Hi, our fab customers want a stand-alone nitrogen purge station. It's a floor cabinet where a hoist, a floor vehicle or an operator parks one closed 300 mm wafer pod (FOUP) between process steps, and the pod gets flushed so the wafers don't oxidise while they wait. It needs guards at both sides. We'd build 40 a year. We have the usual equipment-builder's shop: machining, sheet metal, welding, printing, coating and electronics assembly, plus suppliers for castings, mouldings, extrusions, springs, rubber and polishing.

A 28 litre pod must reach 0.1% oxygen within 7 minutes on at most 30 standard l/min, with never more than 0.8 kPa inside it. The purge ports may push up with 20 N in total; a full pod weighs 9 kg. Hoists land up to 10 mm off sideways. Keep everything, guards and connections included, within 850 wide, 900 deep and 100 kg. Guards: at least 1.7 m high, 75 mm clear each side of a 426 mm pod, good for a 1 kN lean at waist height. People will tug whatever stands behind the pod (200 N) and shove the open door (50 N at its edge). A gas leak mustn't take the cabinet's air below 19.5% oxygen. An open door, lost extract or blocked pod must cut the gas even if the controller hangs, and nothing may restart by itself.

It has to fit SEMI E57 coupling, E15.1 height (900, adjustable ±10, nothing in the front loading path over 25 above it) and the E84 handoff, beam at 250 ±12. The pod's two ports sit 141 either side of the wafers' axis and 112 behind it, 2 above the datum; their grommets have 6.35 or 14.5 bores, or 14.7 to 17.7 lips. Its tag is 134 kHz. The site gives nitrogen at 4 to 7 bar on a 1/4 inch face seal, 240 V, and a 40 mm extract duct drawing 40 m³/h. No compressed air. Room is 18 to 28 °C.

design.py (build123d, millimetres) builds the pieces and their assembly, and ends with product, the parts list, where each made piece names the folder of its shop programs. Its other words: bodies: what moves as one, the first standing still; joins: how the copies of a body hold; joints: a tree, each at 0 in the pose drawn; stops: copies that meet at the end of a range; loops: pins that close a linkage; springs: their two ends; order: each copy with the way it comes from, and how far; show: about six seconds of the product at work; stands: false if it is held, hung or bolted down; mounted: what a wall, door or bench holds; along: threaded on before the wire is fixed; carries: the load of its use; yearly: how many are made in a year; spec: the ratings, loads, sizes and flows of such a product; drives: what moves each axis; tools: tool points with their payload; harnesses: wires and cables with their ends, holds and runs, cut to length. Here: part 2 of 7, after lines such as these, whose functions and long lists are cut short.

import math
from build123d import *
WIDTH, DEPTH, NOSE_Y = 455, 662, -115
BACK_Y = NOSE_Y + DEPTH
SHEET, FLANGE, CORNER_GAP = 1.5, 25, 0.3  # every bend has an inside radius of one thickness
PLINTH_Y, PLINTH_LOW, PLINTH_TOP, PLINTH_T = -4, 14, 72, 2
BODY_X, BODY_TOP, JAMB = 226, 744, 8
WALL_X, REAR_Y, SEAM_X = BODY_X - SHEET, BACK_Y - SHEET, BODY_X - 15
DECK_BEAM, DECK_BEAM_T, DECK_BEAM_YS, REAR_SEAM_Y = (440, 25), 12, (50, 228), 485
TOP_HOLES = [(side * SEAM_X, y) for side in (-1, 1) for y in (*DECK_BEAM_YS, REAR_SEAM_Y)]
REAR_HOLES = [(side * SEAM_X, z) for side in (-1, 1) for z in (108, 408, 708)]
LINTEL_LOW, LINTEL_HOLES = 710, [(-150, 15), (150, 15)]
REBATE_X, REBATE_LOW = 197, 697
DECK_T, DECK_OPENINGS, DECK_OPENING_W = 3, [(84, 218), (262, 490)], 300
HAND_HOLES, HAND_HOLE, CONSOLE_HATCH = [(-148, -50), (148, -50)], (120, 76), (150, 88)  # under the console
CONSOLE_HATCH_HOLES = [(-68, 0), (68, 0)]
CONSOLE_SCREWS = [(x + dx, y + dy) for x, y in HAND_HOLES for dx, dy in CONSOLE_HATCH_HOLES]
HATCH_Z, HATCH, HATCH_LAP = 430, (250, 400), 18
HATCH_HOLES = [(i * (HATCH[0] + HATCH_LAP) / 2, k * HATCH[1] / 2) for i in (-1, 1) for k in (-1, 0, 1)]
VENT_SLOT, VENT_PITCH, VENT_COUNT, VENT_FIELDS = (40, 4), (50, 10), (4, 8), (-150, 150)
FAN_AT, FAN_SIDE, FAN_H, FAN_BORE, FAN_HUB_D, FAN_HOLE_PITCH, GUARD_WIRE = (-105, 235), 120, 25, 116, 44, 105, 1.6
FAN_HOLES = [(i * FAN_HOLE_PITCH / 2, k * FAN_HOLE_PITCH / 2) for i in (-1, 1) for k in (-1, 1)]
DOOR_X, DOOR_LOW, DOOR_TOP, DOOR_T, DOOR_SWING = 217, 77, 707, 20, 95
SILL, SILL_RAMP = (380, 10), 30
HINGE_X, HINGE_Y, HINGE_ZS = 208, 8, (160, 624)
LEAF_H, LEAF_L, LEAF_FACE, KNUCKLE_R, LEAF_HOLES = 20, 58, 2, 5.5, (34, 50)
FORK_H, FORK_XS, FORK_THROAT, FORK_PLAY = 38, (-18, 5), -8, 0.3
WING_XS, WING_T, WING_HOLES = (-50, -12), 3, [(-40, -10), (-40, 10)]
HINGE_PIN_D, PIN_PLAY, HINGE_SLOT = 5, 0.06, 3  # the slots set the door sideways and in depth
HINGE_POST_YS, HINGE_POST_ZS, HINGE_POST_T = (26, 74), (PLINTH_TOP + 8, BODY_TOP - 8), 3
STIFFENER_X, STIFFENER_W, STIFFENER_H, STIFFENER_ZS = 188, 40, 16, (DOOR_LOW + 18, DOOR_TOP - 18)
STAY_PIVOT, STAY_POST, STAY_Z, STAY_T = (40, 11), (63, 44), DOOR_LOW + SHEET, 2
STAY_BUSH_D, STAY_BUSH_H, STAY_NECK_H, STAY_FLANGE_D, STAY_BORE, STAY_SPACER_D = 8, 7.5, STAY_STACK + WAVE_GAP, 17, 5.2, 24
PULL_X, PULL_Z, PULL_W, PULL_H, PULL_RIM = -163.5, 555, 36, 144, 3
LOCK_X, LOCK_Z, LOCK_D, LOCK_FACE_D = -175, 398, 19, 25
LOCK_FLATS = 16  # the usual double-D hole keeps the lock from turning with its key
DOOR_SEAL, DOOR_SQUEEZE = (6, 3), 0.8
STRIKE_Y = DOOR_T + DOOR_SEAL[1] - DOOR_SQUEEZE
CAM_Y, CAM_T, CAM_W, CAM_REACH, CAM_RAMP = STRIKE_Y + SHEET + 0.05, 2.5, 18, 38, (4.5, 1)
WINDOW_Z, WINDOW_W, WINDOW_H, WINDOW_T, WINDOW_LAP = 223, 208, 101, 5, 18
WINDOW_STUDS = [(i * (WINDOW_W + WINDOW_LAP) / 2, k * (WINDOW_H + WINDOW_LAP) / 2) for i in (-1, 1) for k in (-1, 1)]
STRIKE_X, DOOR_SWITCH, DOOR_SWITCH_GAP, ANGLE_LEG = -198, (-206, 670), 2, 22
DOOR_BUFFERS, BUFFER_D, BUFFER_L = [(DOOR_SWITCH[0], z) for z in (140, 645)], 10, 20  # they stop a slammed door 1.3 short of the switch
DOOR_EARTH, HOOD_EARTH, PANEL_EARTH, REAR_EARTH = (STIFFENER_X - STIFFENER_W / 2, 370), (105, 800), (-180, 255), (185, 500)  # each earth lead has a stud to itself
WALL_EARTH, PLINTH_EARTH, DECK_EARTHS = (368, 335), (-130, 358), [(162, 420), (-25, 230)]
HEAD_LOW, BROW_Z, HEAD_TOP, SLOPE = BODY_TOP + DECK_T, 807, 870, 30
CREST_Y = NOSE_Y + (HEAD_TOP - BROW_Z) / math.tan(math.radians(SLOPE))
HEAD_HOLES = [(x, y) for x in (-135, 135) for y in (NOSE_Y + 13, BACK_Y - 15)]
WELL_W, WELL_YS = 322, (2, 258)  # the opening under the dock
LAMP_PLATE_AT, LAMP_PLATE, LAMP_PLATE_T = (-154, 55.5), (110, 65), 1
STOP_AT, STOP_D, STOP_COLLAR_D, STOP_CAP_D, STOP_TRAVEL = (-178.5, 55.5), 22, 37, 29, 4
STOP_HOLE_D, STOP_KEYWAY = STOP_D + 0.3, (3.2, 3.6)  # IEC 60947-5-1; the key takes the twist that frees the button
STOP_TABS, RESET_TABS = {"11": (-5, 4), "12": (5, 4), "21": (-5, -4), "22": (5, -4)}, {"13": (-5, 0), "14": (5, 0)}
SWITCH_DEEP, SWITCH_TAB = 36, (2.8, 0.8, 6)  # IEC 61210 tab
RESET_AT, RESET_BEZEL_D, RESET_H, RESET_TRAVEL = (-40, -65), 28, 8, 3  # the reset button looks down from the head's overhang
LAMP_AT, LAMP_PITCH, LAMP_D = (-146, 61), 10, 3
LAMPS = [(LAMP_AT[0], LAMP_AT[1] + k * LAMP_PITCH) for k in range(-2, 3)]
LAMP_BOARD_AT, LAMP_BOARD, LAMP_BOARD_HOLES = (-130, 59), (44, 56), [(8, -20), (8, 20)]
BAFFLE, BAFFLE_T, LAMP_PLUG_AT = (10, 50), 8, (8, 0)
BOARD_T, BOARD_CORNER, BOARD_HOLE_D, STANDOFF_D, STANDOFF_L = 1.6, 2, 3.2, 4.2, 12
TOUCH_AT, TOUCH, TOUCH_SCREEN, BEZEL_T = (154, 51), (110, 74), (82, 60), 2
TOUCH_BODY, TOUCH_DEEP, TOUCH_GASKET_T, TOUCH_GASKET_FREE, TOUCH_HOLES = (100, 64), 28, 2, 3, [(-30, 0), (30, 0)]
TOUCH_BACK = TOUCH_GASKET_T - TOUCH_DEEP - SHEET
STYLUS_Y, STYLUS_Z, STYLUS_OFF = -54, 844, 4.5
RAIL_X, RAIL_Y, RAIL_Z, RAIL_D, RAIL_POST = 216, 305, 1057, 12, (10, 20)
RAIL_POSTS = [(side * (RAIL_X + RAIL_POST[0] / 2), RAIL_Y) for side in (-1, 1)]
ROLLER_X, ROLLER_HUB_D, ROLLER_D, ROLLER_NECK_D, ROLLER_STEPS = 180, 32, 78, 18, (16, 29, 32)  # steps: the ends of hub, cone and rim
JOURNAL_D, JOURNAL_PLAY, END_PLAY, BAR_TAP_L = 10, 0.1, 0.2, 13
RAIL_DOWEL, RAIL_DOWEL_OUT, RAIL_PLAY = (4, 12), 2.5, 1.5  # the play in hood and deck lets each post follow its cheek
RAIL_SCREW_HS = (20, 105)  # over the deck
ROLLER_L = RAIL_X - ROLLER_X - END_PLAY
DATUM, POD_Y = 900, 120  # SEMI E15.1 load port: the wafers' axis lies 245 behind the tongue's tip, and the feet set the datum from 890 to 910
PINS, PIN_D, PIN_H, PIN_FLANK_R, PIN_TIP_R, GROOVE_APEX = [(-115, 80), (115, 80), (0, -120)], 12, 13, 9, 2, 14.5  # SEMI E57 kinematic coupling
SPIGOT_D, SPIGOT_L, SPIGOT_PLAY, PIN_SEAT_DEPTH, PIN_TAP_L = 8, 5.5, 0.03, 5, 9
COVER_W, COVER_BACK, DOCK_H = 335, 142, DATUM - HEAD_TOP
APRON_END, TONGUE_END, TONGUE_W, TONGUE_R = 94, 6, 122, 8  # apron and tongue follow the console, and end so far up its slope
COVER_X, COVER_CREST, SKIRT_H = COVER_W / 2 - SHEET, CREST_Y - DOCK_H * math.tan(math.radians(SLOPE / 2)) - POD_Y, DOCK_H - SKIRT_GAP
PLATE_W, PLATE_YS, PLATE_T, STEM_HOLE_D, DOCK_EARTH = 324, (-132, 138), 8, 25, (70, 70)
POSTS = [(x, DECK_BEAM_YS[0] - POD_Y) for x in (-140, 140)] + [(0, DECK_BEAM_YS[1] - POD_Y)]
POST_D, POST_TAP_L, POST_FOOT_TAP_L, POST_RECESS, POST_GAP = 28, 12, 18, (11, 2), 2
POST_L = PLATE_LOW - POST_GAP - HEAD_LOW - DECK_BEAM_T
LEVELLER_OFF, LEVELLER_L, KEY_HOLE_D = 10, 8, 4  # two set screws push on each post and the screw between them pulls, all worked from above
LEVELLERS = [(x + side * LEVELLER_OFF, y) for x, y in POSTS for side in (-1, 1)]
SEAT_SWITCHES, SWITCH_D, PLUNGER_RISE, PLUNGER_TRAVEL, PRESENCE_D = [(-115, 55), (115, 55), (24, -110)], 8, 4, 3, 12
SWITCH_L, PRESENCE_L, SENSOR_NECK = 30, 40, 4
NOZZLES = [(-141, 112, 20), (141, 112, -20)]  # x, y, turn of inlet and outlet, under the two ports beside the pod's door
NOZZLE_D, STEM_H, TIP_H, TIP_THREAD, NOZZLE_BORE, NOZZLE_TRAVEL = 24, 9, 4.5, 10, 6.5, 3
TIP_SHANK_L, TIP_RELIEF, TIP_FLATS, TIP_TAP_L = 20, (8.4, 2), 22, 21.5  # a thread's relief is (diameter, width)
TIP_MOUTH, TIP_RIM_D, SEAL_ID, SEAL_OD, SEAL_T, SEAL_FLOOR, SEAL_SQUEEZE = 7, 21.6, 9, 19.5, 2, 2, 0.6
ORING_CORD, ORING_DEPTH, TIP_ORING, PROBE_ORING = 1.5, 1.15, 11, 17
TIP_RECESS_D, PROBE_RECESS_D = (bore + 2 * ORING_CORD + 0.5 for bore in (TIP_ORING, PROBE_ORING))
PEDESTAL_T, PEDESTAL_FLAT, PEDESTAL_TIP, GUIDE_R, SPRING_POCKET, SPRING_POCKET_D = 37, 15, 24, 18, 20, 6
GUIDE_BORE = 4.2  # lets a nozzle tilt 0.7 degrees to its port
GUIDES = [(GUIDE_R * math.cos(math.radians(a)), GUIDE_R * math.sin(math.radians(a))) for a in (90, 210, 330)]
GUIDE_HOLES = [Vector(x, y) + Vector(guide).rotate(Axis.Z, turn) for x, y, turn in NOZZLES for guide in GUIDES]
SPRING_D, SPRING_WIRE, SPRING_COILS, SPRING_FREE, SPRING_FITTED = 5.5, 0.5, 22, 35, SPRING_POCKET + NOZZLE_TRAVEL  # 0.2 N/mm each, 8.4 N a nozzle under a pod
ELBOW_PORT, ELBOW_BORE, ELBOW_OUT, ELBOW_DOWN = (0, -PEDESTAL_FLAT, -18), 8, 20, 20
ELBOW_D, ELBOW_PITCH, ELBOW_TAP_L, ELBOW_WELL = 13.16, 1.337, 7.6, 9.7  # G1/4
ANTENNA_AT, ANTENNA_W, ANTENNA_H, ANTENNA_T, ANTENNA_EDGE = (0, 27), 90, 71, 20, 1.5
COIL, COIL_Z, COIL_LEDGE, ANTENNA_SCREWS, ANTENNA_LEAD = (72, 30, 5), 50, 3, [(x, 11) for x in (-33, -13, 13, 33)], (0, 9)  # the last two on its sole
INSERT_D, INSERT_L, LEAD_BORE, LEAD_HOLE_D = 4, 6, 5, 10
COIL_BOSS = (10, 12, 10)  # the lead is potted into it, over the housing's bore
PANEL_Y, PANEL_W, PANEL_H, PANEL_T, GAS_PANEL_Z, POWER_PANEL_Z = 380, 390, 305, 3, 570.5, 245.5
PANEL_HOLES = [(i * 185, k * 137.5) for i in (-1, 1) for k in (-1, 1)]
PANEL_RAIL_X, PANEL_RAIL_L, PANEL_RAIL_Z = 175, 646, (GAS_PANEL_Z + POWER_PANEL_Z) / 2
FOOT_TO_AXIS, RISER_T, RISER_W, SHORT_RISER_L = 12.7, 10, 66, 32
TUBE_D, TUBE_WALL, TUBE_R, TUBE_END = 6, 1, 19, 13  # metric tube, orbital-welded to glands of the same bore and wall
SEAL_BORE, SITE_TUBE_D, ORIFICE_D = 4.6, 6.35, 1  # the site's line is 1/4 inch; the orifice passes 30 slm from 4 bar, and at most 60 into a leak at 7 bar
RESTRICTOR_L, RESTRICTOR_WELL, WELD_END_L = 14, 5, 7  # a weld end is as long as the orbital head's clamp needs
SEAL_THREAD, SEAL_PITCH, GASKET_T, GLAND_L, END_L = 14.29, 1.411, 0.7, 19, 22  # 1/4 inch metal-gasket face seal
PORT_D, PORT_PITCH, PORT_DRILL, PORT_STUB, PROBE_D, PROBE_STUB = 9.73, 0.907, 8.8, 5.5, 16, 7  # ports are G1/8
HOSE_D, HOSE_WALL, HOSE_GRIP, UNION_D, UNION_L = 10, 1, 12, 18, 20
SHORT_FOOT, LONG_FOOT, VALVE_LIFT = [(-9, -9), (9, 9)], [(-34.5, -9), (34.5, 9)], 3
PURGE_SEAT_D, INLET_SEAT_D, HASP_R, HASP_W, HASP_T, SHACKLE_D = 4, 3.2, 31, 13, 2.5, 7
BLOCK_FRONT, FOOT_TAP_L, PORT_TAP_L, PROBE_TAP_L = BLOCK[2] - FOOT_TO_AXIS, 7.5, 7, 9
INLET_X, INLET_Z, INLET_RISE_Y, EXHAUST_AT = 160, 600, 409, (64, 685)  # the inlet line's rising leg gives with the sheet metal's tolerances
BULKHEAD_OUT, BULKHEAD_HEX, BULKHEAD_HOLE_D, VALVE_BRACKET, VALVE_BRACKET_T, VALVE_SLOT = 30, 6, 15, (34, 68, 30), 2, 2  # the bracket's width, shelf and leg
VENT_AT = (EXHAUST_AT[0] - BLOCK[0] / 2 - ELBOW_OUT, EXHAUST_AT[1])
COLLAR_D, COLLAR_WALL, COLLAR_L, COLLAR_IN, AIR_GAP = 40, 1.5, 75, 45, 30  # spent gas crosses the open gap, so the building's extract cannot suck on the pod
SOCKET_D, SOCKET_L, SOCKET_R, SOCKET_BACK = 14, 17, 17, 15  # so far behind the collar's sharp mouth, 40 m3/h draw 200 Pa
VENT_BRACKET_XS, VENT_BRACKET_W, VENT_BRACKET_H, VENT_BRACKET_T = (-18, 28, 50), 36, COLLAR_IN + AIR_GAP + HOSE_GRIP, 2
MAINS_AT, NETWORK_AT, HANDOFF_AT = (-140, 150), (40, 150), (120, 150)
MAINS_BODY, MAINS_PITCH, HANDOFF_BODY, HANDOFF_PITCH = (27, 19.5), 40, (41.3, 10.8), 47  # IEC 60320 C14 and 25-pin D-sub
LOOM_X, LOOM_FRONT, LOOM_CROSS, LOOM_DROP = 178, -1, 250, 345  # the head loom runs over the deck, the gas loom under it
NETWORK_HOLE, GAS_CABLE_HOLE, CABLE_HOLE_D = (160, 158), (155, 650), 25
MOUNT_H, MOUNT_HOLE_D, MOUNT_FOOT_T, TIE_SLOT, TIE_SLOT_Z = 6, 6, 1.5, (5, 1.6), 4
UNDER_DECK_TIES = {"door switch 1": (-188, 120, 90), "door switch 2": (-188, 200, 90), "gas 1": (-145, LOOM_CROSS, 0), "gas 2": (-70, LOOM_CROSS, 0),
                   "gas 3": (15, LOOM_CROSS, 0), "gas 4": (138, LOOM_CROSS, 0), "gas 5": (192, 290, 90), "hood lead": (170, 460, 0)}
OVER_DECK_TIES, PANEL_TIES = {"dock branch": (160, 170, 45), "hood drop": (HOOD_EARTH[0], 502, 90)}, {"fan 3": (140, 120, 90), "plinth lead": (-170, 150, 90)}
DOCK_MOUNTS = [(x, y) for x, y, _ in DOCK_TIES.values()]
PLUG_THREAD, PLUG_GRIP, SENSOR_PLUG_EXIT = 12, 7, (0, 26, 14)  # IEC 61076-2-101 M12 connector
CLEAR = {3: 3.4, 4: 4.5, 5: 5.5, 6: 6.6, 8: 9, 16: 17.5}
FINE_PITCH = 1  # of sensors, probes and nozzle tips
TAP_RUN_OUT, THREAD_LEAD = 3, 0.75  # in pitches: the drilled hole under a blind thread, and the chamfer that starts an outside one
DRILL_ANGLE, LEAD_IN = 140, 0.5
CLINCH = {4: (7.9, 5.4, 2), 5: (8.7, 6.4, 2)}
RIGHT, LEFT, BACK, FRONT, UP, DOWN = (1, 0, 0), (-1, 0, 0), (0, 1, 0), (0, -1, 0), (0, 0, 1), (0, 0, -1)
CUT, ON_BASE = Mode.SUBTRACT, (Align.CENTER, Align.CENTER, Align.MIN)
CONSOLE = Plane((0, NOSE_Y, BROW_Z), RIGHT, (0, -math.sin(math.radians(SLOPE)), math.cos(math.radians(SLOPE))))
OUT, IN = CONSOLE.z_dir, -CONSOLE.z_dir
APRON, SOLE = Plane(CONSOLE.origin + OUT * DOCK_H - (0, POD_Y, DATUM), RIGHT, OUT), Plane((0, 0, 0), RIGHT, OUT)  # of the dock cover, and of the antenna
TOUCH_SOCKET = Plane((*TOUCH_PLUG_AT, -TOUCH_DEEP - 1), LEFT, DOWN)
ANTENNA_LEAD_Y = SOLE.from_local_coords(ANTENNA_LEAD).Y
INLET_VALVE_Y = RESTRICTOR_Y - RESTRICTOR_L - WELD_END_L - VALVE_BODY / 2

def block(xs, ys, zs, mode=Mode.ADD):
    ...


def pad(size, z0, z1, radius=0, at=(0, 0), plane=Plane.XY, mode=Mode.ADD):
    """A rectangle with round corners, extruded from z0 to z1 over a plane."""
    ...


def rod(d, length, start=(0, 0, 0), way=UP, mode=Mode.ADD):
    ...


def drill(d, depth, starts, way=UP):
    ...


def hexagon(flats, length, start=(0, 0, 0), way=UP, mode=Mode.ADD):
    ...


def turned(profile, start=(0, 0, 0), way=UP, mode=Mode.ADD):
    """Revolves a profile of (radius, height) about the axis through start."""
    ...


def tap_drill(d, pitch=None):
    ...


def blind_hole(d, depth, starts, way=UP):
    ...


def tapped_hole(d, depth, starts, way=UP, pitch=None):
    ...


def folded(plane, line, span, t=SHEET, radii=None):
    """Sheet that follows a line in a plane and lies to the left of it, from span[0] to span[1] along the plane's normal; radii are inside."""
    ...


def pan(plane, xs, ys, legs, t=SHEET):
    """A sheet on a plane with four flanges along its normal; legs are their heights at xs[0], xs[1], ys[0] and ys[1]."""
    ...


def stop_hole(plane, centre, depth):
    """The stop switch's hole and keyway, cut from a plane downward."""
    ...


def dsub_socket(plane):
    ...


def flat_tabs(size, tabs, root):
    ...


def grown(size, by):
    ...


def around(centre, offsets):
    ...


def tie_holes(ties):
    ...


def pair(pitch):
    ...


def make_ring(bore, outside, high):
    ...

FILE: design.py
def make_rear_panel():
    """Its opening lets a spanner reach the inlet's face seal, and a hand the hoses and sockets."""
    with BuildPart() as panel:
        with BuildSketch(Plane.XZ):
            with Locations((0, (PLINTH_TOP + BODY_TOP) / 2)):
                RectangleRounded(2 * WALL_X, BODY_TOP - PLINTH_TOP - 2, 2)
            for d, holes in ((CLEAR[4], REAR_HOLES), (BULKHEAD_HOLE_D, [(INLET_X, INLET_Z)]), (COLLAR_D + CORNER_GAP, [VENT_AT]), (20.5, [NETWORK_AT]),
                             (CLINCH[4][1], around((0, HATCH_Z), HATCH_HOLES)), (4, [REAR_EARTH]),
                             (CLEAR[3], around(MAINS_AT, pair(MAINS_PITCH)) + around(HANDOFF_AT, pair(HANDOFF_PITCH)))):
                with Locations(*holes):
                    Circle(d / 2, mode=CUT)
            for at, body in ((MAINS_AT, MAINS_BODY), (HANDOFF_AT, HANDOFF_BODY)):
                with Locations(at):
                    RectangleRounded(*grown(body, 0.5), 1, mode=CUT)
            with Locations((0, HATCH_Z)):
                RectangleRounded(*HATCH, 10, mode=CUT)
        extrude(amount=SHEET)
    return panel.part


def make_rear_hatch():
    with BuildPart() as hatch:
        with BuildSketch():
            RectangleRounded(*grown(HATCH, 2 * HATCH_LAP), 6)
            with Locations(*HATCH_HOLES):
                Circle(CLEAR[4] / 2, mode=CUT)
            with Locations(*[(0, y) for y in VENT_FIELDS]), GridLocations(*VENT_PITCH, *VENT_COUNT):
                SlotOverall(*VENT_SLOT, mode=CUT)
        extrude(amount=SHEET)
    return hatch.part


def make_extract_collar():
    """Takes the 40 mm duct of the building's extract, which draws off the spent gas and the cabinet's air. The origin is in its inner mouth;
    the side hole feels suction only while air flows, so a duct that is off and a damper that is shut both show."""
    with BuildPart() as collar:
        rod(COLLAR_D, COLLAR_L)
        Hole(COLLAR_D / 2 - COLLAR_WALL)
        drill(SOCKET_D, COLLAR_D / 2, [(0, 0, SOCKET_BACK)], LEFT)
    return collar.part


def make_valve_bracket():
    """A shelf on the rear panel for the inlet valve; it keeps the valve's weight and the spanner's torque off the welded stubs."""
    width, shelf, leg = VALVE_BRACKET
    with BuildPart() as bracket:
        folded(Plane.YZ, [(0, -leg), (0, 0), (-shelf, 0)], (-width / 2, width / 2), VALVE_BRACKET_T)
        with BuildSketch(), Locations(*[(y, INLET_VALVE_Y - REAR_Y - x) for x, y in SHORT_FOOT]):
            SlotCenterToCenter(VALVE_SLOT, CLEAR[4], rotation=90)
        extrude(amount=-VALVE_BRACKET_T, mode=CUT)
    return bracket.part


def make_vent_bracket():
    """Holds the exhaust's end on the collar's axis; the origin is on the rear panel."""
    nose, leg, toe = VENT_BRACKET_XS
    with BuildPart() as bracket:
        folded(Plane.XZ, [(nose, VENT_BRACKET_H), (leg, VENT_BRACKET_H), (leg, 0), (toe, 0)], (-VENT_BRACKET_W / 2, VENT_BRACKET_W / 2), VENT_BRACKET_T)
        drill(UNION_D + 0.5, VENT_BRACKET_T, [(0, 0, VENT_BRACKET_H)])
    return bracket.part


def make_fan_frame():
    """Draws air down past the dock and through the cabinet, and blows heat and leaked nitrogen at the raised floor."""
    with BuildPart() as frame:
        rod(FAN_SIDE - 0.5, FAN_H)
        for z in (0, FAN_H - 4):
            pad((FAN_SIDE, FAN_SIDE), z, z + 4, 4)
        Hole(FAN_BORE / 2)
        with PolarLocations(0, 2, 45, 180):
            Box(FAN_SIDE, 3, 2, align=ON_BASE)
        rod(FAN_HUB_D, 2)
        rod(10, 16)
        drill(CLEAR[4], FAN_H, FAN_HOLES)
    return frame.part


def make_fan_rotor():
    with BuildPart() as rotor:
        with Locations((0, 0, 13)), PolarLocations(36.5, 7):
            Box(38, 26, 1.2, rotation=(42, 0, 0))
        rod(FAN_HUB_D, 20, (0, 0, 3))
        drill(10.1, 13.1, [(0, 0, 3)])
    return rotor.part


def make_finger_guard():
    with BuildPart() as guard:
        with BuildSketch():
            for radius in range(FAN_BORE // 2, 8, -7):
                Circle(radius)
                Circle(radius - GUARD_WIRE, mode=CUT)
            with PolarLocations(0, 2, 45, 180):
                Rectangle(FAN_HOLE_PITCH * math.sqrt(2), GUARD_WIRE)
            with Locations(*FAN_HOLES):
                Circle(CLEAR[4] / 2 + GUARD_WIRE)
                Circle(CLEAR[4] / 2, mode=CUT)
        extrude(amount=GUARD_WIRE)
    return guard.part


def make_lintel():
    """The dark strip over the door, with the rebate that the door shuts on; the origin is on its top front edge."""
    low, relief, back = LINTEL_LOW - BODY_TOP, 2 * SHEET + 0.5, STRIKE_Y
    with BuildPart() as lintel:
        folded(Plane.YZ, [(FLANGE, 0), (0, 0), (0, low), (back, low), (back, REBATE_LOW - BODY_TOP)], (-REBATE_X, REBATE_X))
        block((-DOOR_X, DOOR_X), (0, SHEET), (low + relief, -relief))
        for side in (-1, 1):
            block((side * (REBATE_X + SHEET), side * DOOR_X), (0, SHEET), (low, -relief))
        drill(CLINCH[5][1], SHEET, LINTEL_HOLES, DOWN)
    return lintel.part


def make_door_seal(length):
    """A foam strip; the door's flanges shut on it, so that no metal rubs or rattles under the pod."""
    with BuildPart() as seal:
        pad(DOOR_SEAL, -length / 2, length / 2, 1, (0, DOOR_SEAL[1] / 2), Plane.YZ)
    return seal.part


def make_door_strike():
    with BuildPart() as strike:
        folded(Plane.XY, [(0, ANGLE_LEG), (0, 0), (WALL_X + STRIKE_X, 0)], (0, DOOR_TOP - DOOR_LOW))
        drill(SWITCH_D + 0.3, SHEET, [(WALL_X + DOOR_SWITCH[0], 0, DOOR_SWITCH[1] - DOOR_LOW)], BACK)
        drill(CLEAR[4], SHEET, [(WALL_X + x, 0, z - DOOR_LOW) for x, z in DOOR_BUFFERS], BACK)
    return strike.part


def make_panel_rail():
    with BuildPart() as rail:
        folded(Plane.XY, [(0, ANGLE_LEG), (0, 0), (WALL_X - PANEL_RAIL_X, 0)], (-PANEL_RAIL_L / 2, PANEL_RAIL_L / 2))
        holes = [(WALL_X + x, 0, middle + z - PANEL_RAIL_Z) for middle in (GAS_PANEL_Z, POWER_PANEL_Z) for x, z in PANEL_HOLES if x < 0]
        drill(CLINCH[5][1], SHEET, holes, BACK)
    return rail.part


def make_deck():
    """Ties the side walls together, closes the head's overhang and carries the posts of dock and guide rail."""
    with BuildPart() as deck:
        pad((WIDTH, DEPTH), 0, DECK_T, 2, (0, NOSE_Y + DEPTH / 2))
        for y0, y1 in DECK_OPENINGS:
            pad((DECK_OPENING_W, y1 - y0), 0, DECK_T, 10, (0, (y0 + y1) / 2), mode=CUT)
        for middle in HAND_HOLES:
            pad(HAND_HOLE, 0, DECK_T, 10, middle, mode=CUT)
        drill(CLINCH[4][1], DECK_T, CONSOLE_SCREWS)
        drill(CLEAR[5], DECK_T, TOP_HOLES + LINTEL_HOLES + HEAD_HOLES)
        drill(CLEAR[6], DECK_T, around((0, POD_Y), POSTS))
        drill(CABLE_HOLE_D, DECK_T, [(LOOM_X, LOOM_DROP)])
        drill(MOUNT_HOLE_D, DECK_T, tie_holes(UNDER_DECK_TIES | OVER_DECK_TIES))
        drill(4, DECK_T, DECK_EARTHS)
        drill(RAIL_DOWEL[0] + RAIL_PLAY, DECK_T, RAIL_POSTS)
        drill(STOP_HOLE_D, DECK_T, [RESET_AT])
    return deck.part


def make_console_hatch():
    """Opens the way to the stop switch's nut, the lamp board and the touch panel's clamp."""
    with BuildPart() as hatch:
        pad(CONSOLE_HATCH, 0, SHEET, 6)
        drill(CLEAR[4], SHEET, CONSOLE_HATCH_HOLES)
    return hatch.part


def make_deck_beam():
    """Leads the load of the dock's posts to the side walls; the front and the rear beam are alike."""
    with BuildPart() as beam:
        pad(DECK_BEAM, 0, DECK_BEAM_T)
        drill(CLEAR[6], DECK_BEAM_T, [(x, 0) for x, _ in POSTS])
        drill(CLEAR[5], DECK_BEAM_T, pair(2 * SEAM_X))
    return beam.part


# ---- Door

def make_door():
    with BuildPart() as door:
        pan(Plane((0, 0, 0), LEFT, BACK), (-DOOR_X, DOOR_X), (DOOR_LOW, DOOR_TOP), [DOOR_T] * 4)
        with BuildSketch(Plane.XZ):
            with Locations((LOCK_X, LOCK_Z)):
                Circle((LOCK_D + 0.2) / 2)
                Rectangle(LOCK_FLATS + 0.2, LOCK_FACE_D, mode=Mode.INTERSECT)
            with Locations((0, WINDOW_Z)):
                RectangleRounded(WINDOW_W, WINDOW_H, 1)
            with Locations((PULL_X, PULL_Z)):
                Rectangle(PULL_W - 2 * PULL_RIM + 0.2, PULL_H - 2 * PULL_RIM + 0.2)
        extrude(amount=-SHEET, mode=CUT)
        with BuildSketch(Plane.XY.offset(DOOR_LOW)):  # the lower flange is deeper, to take the stay's pull
            with Locations((0, DOOR_T)):
                Trapezoid(*SILL, SILL_RAMP, align=(Align.CENTER, Align.MIN))
        extrude(amount=SHEET)
        drill(CLINCH[5][1], SHEET, [(*STAY_PIVOT, DOOR_LOW)])
        for z in HINGE_ZS:  # the flange is notched where it swings past the hinge leaves
            block((DOOR_X - SHEET, DOOR_X), (4, DOOR_T), (z - LEAF_H / 2 - 2, z + LEAF_H / 2 + 2), CUT)
    return door.part


def make_window():
    """Dark acrylic that passes the infrared beam of the handoff unit."""
    with BuildPart() as window:
        pad(grown((WINDOW_W, WINDOW_H), 2 * WINDOW_LAP), 0, WINDOW_T, 4)
        drill(6, WINDOW_T, WINDOW_STUDS)
    return window.part


def make_door_stiffener():
    """A channel whose legs are welded to the door: the box that they close keeps the door from twisting."""
    with BuildPart() as stiffener:
        folded(Plane.XY, [(0, 0), (0, STIFFENER_H), (-STIFFENER_W, STIFFENER_H), (-STIFFENER_W, 0)], STIFFENER_ZS)
        drill(CLINCH[5][1], SHEET, [(HINGE_X - STIFFENER_X + x, STIFFENER_H, z + dz) for z in HINGE_ZS for x, dz in WING_HOLES], FRONT)
    return stiffener.part


def make_hinge_post():
    """A channel welded to the right wall; the hinge leaves bear on its web, at x = 0."""
    (front, rear), leg = HINGE_POST_YS, WALL_X - HINGE_X - LEAF_FACE
    with BuildPart() as post:
        folded(Plane.XY, [(leg, rear), (0, rear), (0, front), (leg, front)], HINGE_POST_ZS, HINGE_POST_T)
        drill(CLINCH[5][1], HINGE_POST_T, [(0, HINGE_Y + y, z) for z in HINGE_ZS for y in LEAF_HOLES], RIGHT)
    return post.part


def make_hinge_leaf():
    with BuildPart() as leaf:
        with BuildSketch() as outline:
            with Locations((LEAF_FACE, 0)):
                Rectangle(LEAF_FACE + KNUCKLE_R, LEAF_L, align=(Align.MAX, Align.MIN))
            Circle(KNUCKLE_R)
            fillet(outline.vertices().sort_by_distance((LEAF_FACE, KNUCKLE_R, 0))[0], KNUCKLE_R)
            fillet(outline.vertices().group_by(Axis.Y)[-1], 1)
        extrude(amount=LEAF_H / 2, both=True)
        Cylinder((HINGE_PIN_D - PIN_PLAY) / 2, FORK_H)
        with BuildSketch(Plane.YZ), Locations(*[(y, 0) for y in LEAF_HOLES]):
            SlotCenterToCenter(HINGE_SLOT, CLEAR[5])
        extrude(amount=KNUCKLE_R, both=True, mode=CUT)
    return leaf.part

def make_hinge_fork():
    """Its wing is screwed to the web of the door's stiffener."""
    web, zs = SHEET + STIFFENER_H - HINGE_Y, (-FORK_H / 2, FORK_H / 2)
    with BuildPart() as fork:
        block(FORK_XS, (-KNUCKLE_R, KNUCKLE_R), zs)
        block((FORK_XS[0], WING_XS[1]), (KNUCKLE_R, web), zs)
        block(WING_XS, (web, web + WING_T), zs)
        block((FORK_THROAT, FORK_XS[1]), (-KNUCKLE_R, KNUCKLE_R), (-LEAF_H / 2 - FORK_PLAY, LEAF_H / 2), CUT)
        Hole(HINGE_PIN_D / 2)
        with BuildSketch(Plane.XZ.offset(-web)), Locations(*WING_HOLES):
            SlotCenterToCenter(HINGE_SLOT, CLEAR[5])
        extrude(amount=-WING_T, mode=CUT)
    return fork.part


def make_door_stay():
    """The end of its slot stops the open door, and the washers that pinch it keep the door where it is put."""
    hinge_axis = Vector(HINGE_X, HINGE_Y)
    shut, wide_open = ((hinge_axis + (Vector(STAY_PIVOT) - hinge_axis).rotate(Axis.Z, a) - Vector(STAY_POST)).length for a in (0, DOOR_SWING))
    with BuildPart() as stay:
        with BuildSketch():
            SlotCenterPoint((wide_open / 2, 0), (wide_open, 0), 17)
            SlotCenterPoint(((shut + wide_open) / 2 - 1, 0), (wide_open - 0.1, 0), STAY_BUSH_D + 0.25, mode=CUT)
            Circle((STAY_BUSH_D + 0.25) / 2, mode=CUT)
        extrude(amount=STAY_T)
    return stay.part


def make_stay_bush():
    with BuildPart() as bush:
        rod(STAY_BUSH_D, STAY_NECK_H)
        rod(STAY_FLANGE_D, STAY_BUSH_H - STAY_NECK_H, (0, 0, STAY_NECK_H))
        Hole(STAY_BORE / 2)
    return bush.part


def make_stay_spacer():
    return make_ring(STAY_BORE, STAY_SPACER_D, STAY_Z - PLINTH_TOP)


def make_door_pull():
    cup = grown((PULL_W, PULL_H), -2 * PULL_RIM)
    with BuildPart() as pull:
        pad((PULL_W, PULL_H), 0, 2, 1.5)
        chamfer(pull.edges().group_by(Axis.Z)[-1], 0.8)
        pad(cup, -16, 0, 2)
        for y in (-45, 45):  # barbs behind the door's skin
            pad((cup[0] + 1.2, 14), -SHEET - 2, -SHEET, at=(0, y))
        pad(grown(cup, -3), -14.5, 0, 2, mode=CUT)
        pad((cup[0] - 11, cup[1] - 3), 0, 2, 2, (4, 0), mode=CUT)
    return pull.part


def make_lock_housing():
    with BuildPart() as housing:
        turned([(6.5, -STRIKE_Y - SHEET), (LOCK_D / 2, -STRIKE_Y - SHEET), (LOCK_D / 2, 0), (LOCK_FACE_D / 2, 0), (LOCK_FACE_D / 2, 1.5), (10, 4), (7.5, 4), (7.5, 2), (6.5, 2)])
        for side in (-1, 1):
            block((side * LOCK_FLATS / 2, side * LOCK_D), (-LOCK_D, LOCK_D), (-STRIKE_Y - SHEET, 0), CUT)
    return housing.part


def make_lock_plug():
    with BuildPart() as plug:
        turned([(0, -CAM_Y), (6.45, -CAM_Y), (6.45, 2), (7.4, 2), (7.4, 4), (0, 4)])
        pad((8, 8), -CAM_Y - CAM_T, -CAM_Y)
        pad((1.8, 8), -4, 4, mode=CUT)
        drill(6, 10, [(0, 0, -CAM_Y - CAM_T)])
    return plug.part


def make_lock_cam():
    with BuildPart() as cam:
        pad((CAM_REACH + CAM_W / 2, CAM_W), 0, CAM_T, 5, (CAM_W / 4 - CAM_REACH / 2, 0))
        face = cam.faces().sort_by(Axis.Z)[-1]
        chamfer(face.edges(), *CAM_RAMP, reference=face)  # rides onto the strike and draws the door into its seals
        pad((8.1, 8.1), 0, CAM_T, mode=CUT)
    return cam.part


def make_barrel_sensor(d, length):
    """A threaded sensor that looks along +z from its face at the origin."""
    with BuildPart() as sensor:
        rod(d, length, way=DOWN)
        rod(5, SENSOR_NECK, (0, 0, -length), DOWN)
    return sensor.part


# ---- Head

HEAD_SECTION = [(BACK_Y, HEAD_LOW), (BACK_Y, HEAD_TOP), (CREST_Y, HEAD_TOP), (NOSE_Y, BROW_Z), (NOSE_Y, HEAD_LOW)]


def make_hood():
    with BuildPart() as hood:
        folded(Plane.YZ, [(BACK_Y - FLANGE, HEAD_LOW), *HEAD_SECTION, (NOSE_Y + FLANGE, HEAD_LOW)], (SHEET - WIDTH / 2, WIDTH / 2 - SHEET))
        pad((WELL_W, WELL_YS[1] - WELL_YS[0]), HEAD_TOP - SHEET, HEAD_TOP, 5, (0, sum(WELL_YS) / 2), mode=CUT)
        with BuildSketch(CONSOLE):
            with Locations(TOUCH_AT):
                RectangleRounded(*grown(TOUCH_BODY, 1), 1)
            for d, holes in ((LAMP_D + 1, LAMPS), (STANDOFF_D, around(LAMP_BOARD_AT, LAMP_BOARD_HOLES))):
                with Locations(*holes):
                    Circle(d / 2)
        extrude(amount=-SHEET, mode=CUT)
        stop_hole(CONSOLE, STOP_AT, SHEET)
        drill(CLINCH[5][1], SHEET, [(x, y, HEAD_LOW) for x, y in HEAD_HOLES])
        for post in RAIL_POSTS:
            pad(grown(RAIL_POST, RAIL_PLAY), HEAD_TOP - SHEET, HEAD_TOP, at=post, mode=CUT)
    return hood.part


def make_cheek():
    with BuildPart() as cheek:
        with BuildSketch(Plane.YZ) as outline:
            Polygon(*[(y, z - HEAD_LOW) for y, z in HEAD_SECTION], align=None)
            fillet(outline.vertices(), 2 * SHEET)
            with Locations(*[(RAIL_Y, z) for z in RAIL_SCREW_HS]):
                Circle(CLEAR[5] / 2, mode=CUT)
        extrude(amount=SHEET / 2, both=True)
    return cheek.part


def make_lamp_plate():
    to_plate = (-LAMP_PLATE_AT[0], -LAMP_PLATE_AT[1])
    with BuildPart() as plate:
        pad(LAMP_PLATE, 0, LAMP_PLATE_T, 1)
        stop_hole(Plane.XY.offset(LAMP_PLATE_T), *around(to_plate, [STOP_AT]), LAMP_PLATE_T)
        drill(LAMP_D + 0.3, LAMP_PLATE_T, around(to_plate, LAMPS))
    return plate.part


def make_lamp_baffle():
    """Holds the light pipes square behind the hood, and keeps each lamp's light from its neighbours."""
    with BuildPart() as baffle:
        pad(BAFFLE, 0, BAFFLE_T)
        with GridLocations(0, LAMP_PITCH, 1, len(LAMPS)):
            Hole(LAMP_D / 2)
    return baffle.part


def make_light_pipe():
    with BuildPart() as pipe:
        turned([(0, -11), (LAMP_D / 2 + 0.04, -11), (LAMP_D / 2 + 0.04, 0), (2, 0), (2, 0.5), (1, 1.2), (0, 1.2)])
    return pipe.part


def make_lamp_board():
    with BuildPart() as board:
        pad(LAMP_BOARD, 0, BOARD_T, BOARD_CORNER)
        drill(BOARD_HOLE_D, BOARD_T, LAMP_BOARD_HOLES)
    return board.part


def make_stop_switch():
    with BuildPart() as switch:
        turned([(0, -SWITCH_DEEP), (10, -SWITCH_DEEP), (10, -14), (STOP_D / 2, -14), (STOP_D / 2, 0), (STOP_COLLAR_D / 2, 0), (STOP_COLLAR_D / 2, 4), (STOP_COLLAR_D / 2 - 2, 6),
                (7, 6), (7, 0), (8, 0), (8, -2 - STOP_TRAVEL), (0, -2 - STOP_TRAVEL)])
        pad(grown(STOP_KEYWAY, -0.4), 0.3 - LAMP_PLATE_T - SHEET, 0, at=(0, STOP_HOLE_D / 2))
        flat_tabs(SWITCH_TAB, STOP_TABS, -SWITCH_DEEP)
    return switch.part


def make_stop_button():
    under = 6 + STOP_TRAVEL
    with BuildPart() as button:
        turned([(0, -2), (7.9, -2), (7.9, 0), (6.95, 0), (6.95, under), (STOP_CAP_D / 2, under), (STOP_CAP_D / 2, under + 9), (0, under + 9)])
        fillet(button.edges().filter_by(GeomType.CIRCLE).sort_by(Axis.Z)[-1], 4.5)
    return button.part


def make_reset_switch():
    with BuildPart() as switch:
        turned([(0, -SWITCH_DEEP), (10, -SWITCH_DEEP), (10, -14), (STOP_D / 2, -14), (STOP_D / 2, 0), (RESET_BEZEL_D / 2, 0), (RESET_BEZEL_D / 2, RESET_H), (10, RESET_H),
                (10, 2), (7, 2), (7, 0), (8, 0), (8, -2 - RESET_TRAVEL), (0, -2 - RESET_TRAVEL)])
        flat_tabs(SWITCH_TAB, RESET_TABS, -SWITCH_DEEP)
    return switch.part


def make_reset_button():
    """Flush in its bezel, so that nothing presses it by chance."""
    under = 2 + RESET_TRAVEL
    with BuildPart() as button:
        turned([(0, -2), (7.9, -2), (7.9, 0), (6.95, 0), (6.95, under), (9.8, under), (9.8, RESET_H), (0, RESET_H)])
    return button.part


def make_touch_panel():
    with BuildPart() as panel:
        pad(TOUCH, 0, BEZEL_T, 1.5)
        pad(TOUCH_BODY, -TOUCH_DEEP, 0, 1)
        pad(TOUCH_SCREEN, -1, BEZEL_T, mode=CUT)
        drill(4, 1.5, [(48, 0, BEZEL_T)], DOWN)
        drill(3, 7, [(x, y, -TOUCH_DEEP) for x, y in TOUCH_HOLES])
        dsub_socket(TOUCH_SOCKET)
    return panel.part


def make_touch_screen():
    with BuildPart() as screen:
        pad(TOUCH_SCREEN, -1, 0)
    return screen.part


def make_touch_gasket():
    """Closed-cell foam, as cut; the stirrup draws the bezel a third of the way into it."""
    with BuildPart() as gasket:
        pad(grown(TOUCH, -1), 0, TOUCH_GASKET_FREE, 1.5)
        pad(grown(TOUCH_BODY, 0.4), 0, TOUCH_GASKET_FREE, 1, mode=CUT)
    return gasket.part


def make_touch_clamp():
    """A stirrup behind the touch panel whose legs bear on the hood."""
    reach, leg = TOUCH_BODY[0] / 2 + 5, -TOUCH_BACK - SHEET
    with BuildPart() as clamp:
        folded(Plane.XZ, [(-reach, leg), (-reach, 0), (reach, 0), (reach, leg)], (-12, 12))
        drill(CLEAR[3], SHEET, TOUCH_HOLES)
    return clamp.part


def make_stylus_holder():
    with BuildPart() as holder:
        turned([(0, -32), (3.2, -32), (STYLUS_OFF, -8), (STYLUS_OFF, 0), (0, 0)])
        block((-STYLUS_OFF, -2), (-6, 6), (-32, -5))
        drill(4.2, 29, [(0, 0, 0)], DOWN)
    return holder.part


def make_stylus():
    with BuildPart() as stylus:
        turned([(0, -28), (0.6, -28), (2, -23), (2, 0), (4.5, 0), (9, 2.5), (9, 11), (0, 11)])
        fillet(stylus.edges().filter_by(GeomType.CIRCLE).sort_by(Axis.Z)[-1], 2)
    return stylus.part


def make_rail_post():
    """Goes down through the fitted hood. Two screws pass a pull on the bar along the cheek, and a dowel in the deck takes a push from the side."""
    thick, wide = RAIL_POST
    with BuildPart() as post:
        with BuildSketch(Plane.YZ):
            Rectangle(wide, RAIL_Z - HEAD_LOW, align=(Align.CENTER, Align.MIN))
            with Locations((0, RAIL_Z - HEAD_LOW)):
                Circle(wide / 2)
                Circle(CLEAR[5] / 2, mode=CUT)
        extrude(amount=thick / 2, both=True)
        drill(5, thick, [(thick / 2, 0, z) for z in RAIL_SCREW_HS], LEFT)
        blind_hole(*RAIL_DOWEL, [(0, 0)])
    return post.part


def make_guide_bar():
    with BuildPart() as bar:
        Cylinder((JOURNAL_D - JOURNAL_PLAY) / 2, 2 * RAIL_X)
        chamfer(bar.edges().filter_by(GeomType.CIRCLE), LEAD_IN)
        Cylinder(RAIL_D / 2, 2 * (ROLLER_X - END_PLAY))
        for side in (-1, 1):
            tapped_hole(5, BAR_TAP_L, [(0, 0, side * RAIL_X)], (0, 0, -side))
    return bar.part


def make_guide_roller():
    """The two cones steer a pod's 390 wide shell as it is lowered."""
    hub, cone, rim = ROLLER_STEPS
    with BuildPart() as roller:
        turned([(0, 0), (ROLLER_HUB_D / 2, 0), (ROLLER_HUB_D / 2, hub), (ROLLER_D / 2, cone), (ROLLER_D / 2, rim), (0, rim)])
        chamfer(roller.edges().sort_by(Axis.Z)[0], 1)
        rod(ROLLER_NECK_D, ROLLER_L)
        Hole(JOURNAL_D / 2)
    return roller.part


# ---- Dock

def under_apron(up_slope, depth=0):
    point = APRON.from_local_coords((0, up_slope, -depth))
    return point.Y, point.Z


COVER_SECTION = [(COVER_BACK, -SKIRT_H), (COVER_BACK, 0), (COVER_CREST, 0), under_apron(APRON_END)]


def make_dock_cover():
    """Polished skin of the dock; its level top is the pod datum, and its apron and tongue slope with the console."""
    with BuildPart() as cover:
        folded(Plane.YZ, COVER_SECTION, (-COVER_X, COVER_X))
        with BuildSketch(APRON) as tongue:
            with Locations((0, TONGUE_END)):
                Rectangle(TONGUE_W, APRON_END - TONGUE_END, align=(Align.CENTER, Align.MIN))
            fillet(tongue.vertices().group_by(Axis.Y)[0], TONGUE_R)
        extrude(amount=-SHEET)
        roots = [APRON.from_local_coords((x, APRON_END, -SHEET / 2)) for x, _ in pair(TONGUE_W)]
        fillet([cover.edges().sort_by_distance(root)[0] for root in roots], SHEET)
        drill(NOZZLE_D + 2, SHEET, [n[:2] for n in NOZZLES], DOWN)
        drill(SPIGOT_D + 0.4, SHEET, PINS + SEAT_SWITCHES, DOWN)
        drill(PRESENCE_D + 0.5, SHEET, [(0, 0)], DOWN)
        drill(POST_RECESS[0], SHEET, POSTS, DOWN)
        drill(KEY_HOLE_D, SHEET, LEVELLERS, DOWN)
        for d, holes in ((CLEAR[3], ANTENNA_SCREWS), (LEAD_HOLE_D, [ANTENNA_LEAD])):
            drill(d, SHEET, map(APRON.from_local_coords, around(ANTENNA_AT, holes)), IN)
    return cover.part


def make_dock_fascia():
    """The polished band under the apron's edge and round the tongue, square to the console; z = 0 is the apron's face."""
    half = [(TONGUE_W / 2, TONGUE_END), (TONGUE_W / 2, APRON_END), (COVER_X, APRON_END)]
    radii = [TONGUE_R - SHEET, SHEET]
    with BuildPart() as fascia:
        folded(Plane.XY, [(-x, y) for x, y in half[::-1]] + half, (-SKIRT_H, -SHEET), radii=radii[::-1] + radii)
    return fascia.part


def make_dock_cheek():
    with BuildPart() as cheek:
        with BuildSketch(Plane.YZ) as outline:
            throat = (COVER_CREST + SKIRT_H * math.tan(math.radians(SLOPE / 2)), -SKIRT_H)
            Polygon(*COVER_SECTION, under_apron(APRON_END, SKIRT_H), throat, align=None)
            fillet(outline.vertices().sort_by_distance((COVER_BACK, 0, 0))[0], 2 * SHEET)
        extrude(amount=SHEET / 2, both=True)
    return cheek.part


def make_dock_plate():
    with BuildPart() as plate:
        pad((PLATE_W, PLATE_YS[1] - PLATE_YS[0]), 0, PLATE_T, 5, (0, sum(PLATE_YS) / 2))
        with Locations(*[(x, y, PLATE_T) for x, y in PINS]):
            CounterBoreHole(CLEAR[4] / 2, SPIGOT_D / 2, PIN_SEAT_DEPTH)
        with Locations(*[(x, y, PLATE_T) for x, y in POSTS]):
            CounterBoreHole(CLEAR[5] / 2, POST_RECESS[0] / 2, POST_RECESS[1])
        drill(5, PLATE_T, LEVELLERS)
        drill(STEM_HOLE_D, PLATE_T, [n[:2] for n in NOZZLES])
        drill(3, PLATE_T, GUIDE_HOLES + DOCK_MOUNTS)
        drill(SWITCH_D, PLATE_T, SEAT_SWITCHES)
        drill(PRESENCE_D, PLATE_T, [(0, 0)])
        drill(4, PLATE_T, [DOCK_EARTH])
    return plate.part


def pin_crown():
    """The pin's flank from its flat top to its waist, as (radius, height, radius of the arc that ends there)."""
    centre = Vector(PIN_D / 2 - PIN_FLANK_R, GROOVE_APEX - PIN_D / 2 - PIN_FLANK_R * (math.sqrt(2) - 1))
    blend = Vector(1, 0).rotate(Axis.Z, math.degrees(math.asin((PIN_H - PIN_TIP_R - centre.Y) / (PIN_FLANK_R - PIN_TIP_R))))
    top, joint = centre + blend * (PIN_FLANK_R - PIN_TIP_R), centre + blend * PIN_FLANK_R
    return [(top.X, PIN_H), (joint.X, joint.Y, PIN_TIP_R), (PIN_D / 2, centre.Y, PIN_FLANK_R)]


def make_pod_pin():
    """SEMI E57 pin: its flank touches the pod's 90 degree groove at 45 degrees."""
    crown = pin_crown()
    with BuildPart() as pin:
        rod(SPIGOT_D - SPIGOT_PLAY, SPIGOT_L, way=DOWN)
        chamfer(pin.edges().sort_by(Axis.Z)[0], LEAD_IN)
        with BuildSketch(Plane.XZ):
            with BuildLine():
                Polyline(crown[0], (0, PIN_H), (0, 0), (PIN_D / 2, 0), crown[-1][:2])
                for start, end in zip(crown, crown[1:]):
                    RadiusArc(start[:2], end[:2], end[2])
            make_face()
        revolve(axis=Axis.Z)
        tapped_hole(4, PIN_TAP_L, [(0, 0, -SPIGOT_L)])
    return pin.part


def threaded_end(d, pitch, length, relief, start=(0, 0, 0)):
    """A threaded shank that points down from its shoulder, with a relief at the root and a chamfer at the tip."""
    lead = THREAD_LEAD * pitch
    turned([(0, 0), (relief[0] / 2, 0), (relief[0] / 2, relief[1]), (d / 2, relief[1]), (d / 2, length - lead), (d / 2 - lead, length), (0, length)], start, DOWN)


def make_dock_post():
    with BuildPart() as post:
        rod(POST_D, POST_L)
        tapped_hole(6, POST_FOOT_TAP_L, [(0, 0, 0)])
        tapped_hole(5, POST_TAP_L, [(0, 0, POST_L)], DOWN)
    return post.part


def make_nozzle_body():
    """Three-cornered pedestal and stem; the origin is on the face that stops against the plate."""
    with BuildPart() as body:
        with BuildSketch():
            RegularPolygon(PEDESTAL_FLAT, 3, major_radius=False, rotation=90)
            RegularPolygon(PEDESTAL_TIP, 3, major_radius=False, rotation=270, mode=Mode.INTERSECT)
        extrude(amount=-PEDESTAL_T)
        rod(NOZZLE_D, STEM_H)
        for d, depth in ((TIP_RECESS_D, ORING_DEPTH), (TIP_THREAD, TIP_TAP_L), (tap_drill(TIP_THREAD, FINE_PITCH), STEM_H + PEDESTAL_T)):
            drill(d, depth, [(0, 0, STEM_H)], DOWN)
        for d, depth in ((ELBOW_D, ELBOW_TAP_L), (tap_drill(ELBOW_D, ELBOW_PITCH), ELBOW_WELL)):  # ports of the elbow and the relief valve
            drill(d, depth, [ELBOW_PORT], BACK)
            drill(d, depth, [(0, 0, -PEDESTAL_T)])
        drill(ELBOW_BORE, PEDESTAL_FLAT, [ELBOW_PORT], BACK)
        drill(GUIDE_BORE, PEDESTAL_T, GUIDES, DOWN)
        drill(SPRING_POCKET_D, SPRING_POCKET, [(x, y, -PEDESTAL_T) for x, y in GUIDES])
    return body.part


def make_nozzle_tip():
    """The inner ridge seals grommets of bore 6.35, the outer ridge those of 14.5, and the ring between them lips of 14.7 to 17.7."""
    with BuildPart() as tip:
        turned([(0, 0), (NOZZLE_D / 2, 0), (NOZZLE_D / 2, SEAL_FLOOR), (TIP_RIM_D / 2, TIP_H), (SEAL_OD / 2, TIP_H),
                (SEAL_OD / 2, SEAL_FLOOR), (SEAL_ID / 2, SEAL_FLOOR), (SEAL_ID / 2, TIP_H), (0, TIP_H)])
        threaded_end(TIP_THREAD, FINE_PITCH, TIP_SHANK_L, TIP_RELIEF)
        with Locations((0, 0, TIP_H)):
            CounterSinkHole(NOZZLE_BORE / 2, TIP_MOUTH / 2, counter_sink_angle=90)
        for side in (-1, 1):  # spanner flats
            block((side * TIP_FLATS / 2, side * NOZZLE_D), (-NOZZLE_D, NOZZLE_D), (0, TIP_H), CUT)
    return tip.part


def make_tip_seal():
    return make_ring(SEAL_ID - SEAL_SQUEEZE, SEAL_OD + SEAL_SQUEEZE, SEAL_T)  # squeezed into its groove


def make_nozzle_spring():
    return make_ring(SPRING_D - 2 * SPRING_WIRE, SPRING_D, SPRING_FITTED)


def make_elbow():
    """A swivelling push-in elbow: its G1/4 stub points along +y, and the hose leaves downward."""
    bore, mouth = HOSE_D - 2 * HOSE_WALL, (0, -ELBOW_OUT, -ELBOW_DOWN)
    with BuildPart() as elbow:
        rod(ELBOW_D, PORT_STUB, way=BACK)
        hexagon(17, 6, way=FRONT)
        rod(HOSE_D + 3, ELBOW_OUT, way=FRONT)
        rod(HOSE_D + 5, ELBOW_DOWN + 7, mouth)
        drill(bore - 0.2, ELBOW_OUT + PORT_STUB, [(0, PORT_STUB, 0)], FRONT)
        drill(bore, ELBOW_DOWN + 4.5, [mouth])
        drill(HOSE_D, HOSE_GRIP, [mouth])
    return elbow.part


def make_seat_switch():
    with BuildPart() as switch:
        turned([(0, -SWITCH_L), (2.5, -SWITCH_L), (2.5, SENSOR_NECK - SWITCH_L), (SWITCH_D / 2, SENSOR_NECK - SWITCH_L), (SWITCH_D / 2, 0),
                (2, 0), (2, -8), (2.8, -8), (2.8, -10 - PLUNGER_TRAVEL), (0, -10 - PLUNGER_TRAVEL)])
    return switch.part


def make_seat_plunger():
    with BuildPart() as plunger:
        turned([(0, -10), (2.7, -10), (2.7, -8), (1.97, -8), (1.97, SHEET + PLUNGER_RISE), (0, SHEET + PLUNGER_RISE)])
        fillet(plunger.edges().filter_by(GeomType.CIRCLE).sort_by(Axis.Z)[-1], 1.5)
    return plunger.part


def make_antenna_housing():
    """The upright black plate on the tongue; the origin is on its lower front edge, and the coil in its back looks at the pod's tag."""
    with BuildPart() as housing:
        pad((ANTENNA_W, ANTENNA_T), -1, ANTENNA_H, ANTENNA_EDGE, (0, ANTENNA_T / 2))
        fillet(housing.edges().group_by(Axis.Z)[-1], ANTENNA_EDGE - 0.5)
        split(bisect_by=SOLE)
        pad(grown(COIL, 0.4), -ANTENNA_T, COIL[2] - ANTENNA_T, 4, (0, COIL_Z), Plane.XZ, CUT)
        pad(grown(COIL, -2 * COIL_LEDGE), -ANTENNA_T, -COIL_LEDGE, 2, (0, COIL_Z), Plane.XZ, CUT)
        drill(INSERT_D, INSERT_L + 2, map(SOLE.from_local_coords, ANTENNA_SCREWS), OUT)
        drill(LEAD_BORE, COIL_Z, [(0, ANTENNA_LEAD_Y, 0)])
    return housing.part


def make_antenna_coil():
    with BuildPart() as coil:
        pad(COIL[:2], 0, COIL[2], 4)
        pad(COIL_BOSS[:2], -COIL_BOSS[2], 0, 2)
    return coil.part


# ---- Gas panel
# Each unit has its origin on the flow axis: gas runs along +x, and +z points away from the panel.

BEAD = [(SEAL_BORE / 2, 0.4), (3.4, 0.4), (3.75, 0), (4.1, 0), (4.45, 0.4)]


def male_end(tip, inward, length=END_L, thread_to=15.7):
    turned(BEAD + [(6.1, 0.4), (6.1, 4.8), (SEAL_THREAD / 2, 4.8), (SEAL_THREAD / 2, length), (SEAL_BORE / 2, length)], tip, inward)
    if thread_to < length:
        start = Vector(tip) + Vector(inward) * thread_to
        hexagon(15.9, length - thread_to, start, inward)
        drill(SEAL_BORE, length - thread_to, [start], inward)


def gland_end(tip, inward, length, tail_d, tail_bore=SEAL_BORE):
    taper = [(tail_bore / 2, 4)] if tail_bore != SEAL_BORE else []
    turned(BEAD + [(5.7, 0.4), (5.7, 3), (6.3, 3), (6.3, 4.8), (4.45, 4.8), (4.45, 11), (tail_d / 2, 12), (tail_d / 2, length), (tail_bore / 2, length)] + taper, tip, inward)


def nut_end(tip, inward, back_bore):
    mouth = Vector(tip) - Vector(inward) * 12.7
    hexagon(19.05, 20.6, mouth, inward)
    drill(SEAL_THREAD, 17.5, [mouth], inward)
    drill(back_bore, 20.6, [mouth], inward)


def unit_ends(body, female_in=False, female_out=False):
    for side, female in ((-1, female_in), (1, female_out)):
        tip, inward = (side * (body / 2 + END_L), 0, 0), (-side, 0, 0)
        if female:
            nut_end(tip, inward, 8.9)
            gland_end(tip, inward, END_L, 10)
        else:
            male_end(tip, inward)


def unit_base(length, width, foot, corner=2):
    pad((length, width), -FOOT_TO_AXIS, BLOCK_FRONT, corner)
    tapped_hole(4, FOOT_TAP_L, [(x, y, -FOOT_TO_AXIS) for x, y in foot])

def sensor_case(d, start, height):
    """A round case that ends in the threaded collar of an M12 connector."""
    shoulder, collar = height - PLUG_GRIP - 2, PLUG_THREAD / 2
    turned([(0, start), (d / 2, start), (d / 2, shoulder - 1), (d / 2 - 1, shoulder), (collar, shoulder), (collar, height), (0, height)])


def make_gland(tail_d, tail_bore):
    with BuildPart() as gland:
        gland_end((0, 0, 0), DOWN, GLAND_L, tail_d, tail_bore)
    return gland.part


def make_gland_nut():
    with BuildPart() as nut:
        nut_end((0, 0, 0), DOWN, 9.1)
    return nut.part


def make_inlet_bulkhead():
    """Goes through the rear panel from inside; the origin is on the panel's inner face."""
    with BuildPart() as union:
        hexagon(19.05, BULKHEAD_HEX, way=DOWN)
        rod(TUBE_D, BULKHEAD_HEX + WELD_END_L, way=DOWN)
        Hole(TUBE_D / 2 - TUBE_WALL)
        male_end((0, 0, BULKHEAD_OUT), DOWN, BULKHEAD_OUT, BULKHEAD_OUT)
    return union.part


def make_flow_restrictor():
    """Is welded in between bulkhead and inlet valve, so that no hook-up or service can leave it out."""
    with BuildPart() as restrictor:
        rod(TUBE_D, RESTRICTOR_L)
        Hole(ORIFICE_D / 2)
        for z, way in ((0, UP), (RESTRICTOR_L, DOWN)):
            blind_hole(TUBE_D - 2 * TUBE_WALL, RESTRICTOR_WELL, [(0, 0, z)], way)
    return restrictor.part


def hasp(way, z):
    """A lug for a padlock; that of the handle lies over that of the body when the valve is shut."""
    eye = Vector(way) * HASP_R
    with BuildSketch(Plane.XY.offset(z)) as outline:
        SlotCenterPoint(eye / 2, eye, HASP_W)
        with Locations(eye):
            Circle(SHACKLE_D / 2, mode=CUT)
    extrude(outline.sketch, HASP_T, dir=UP)
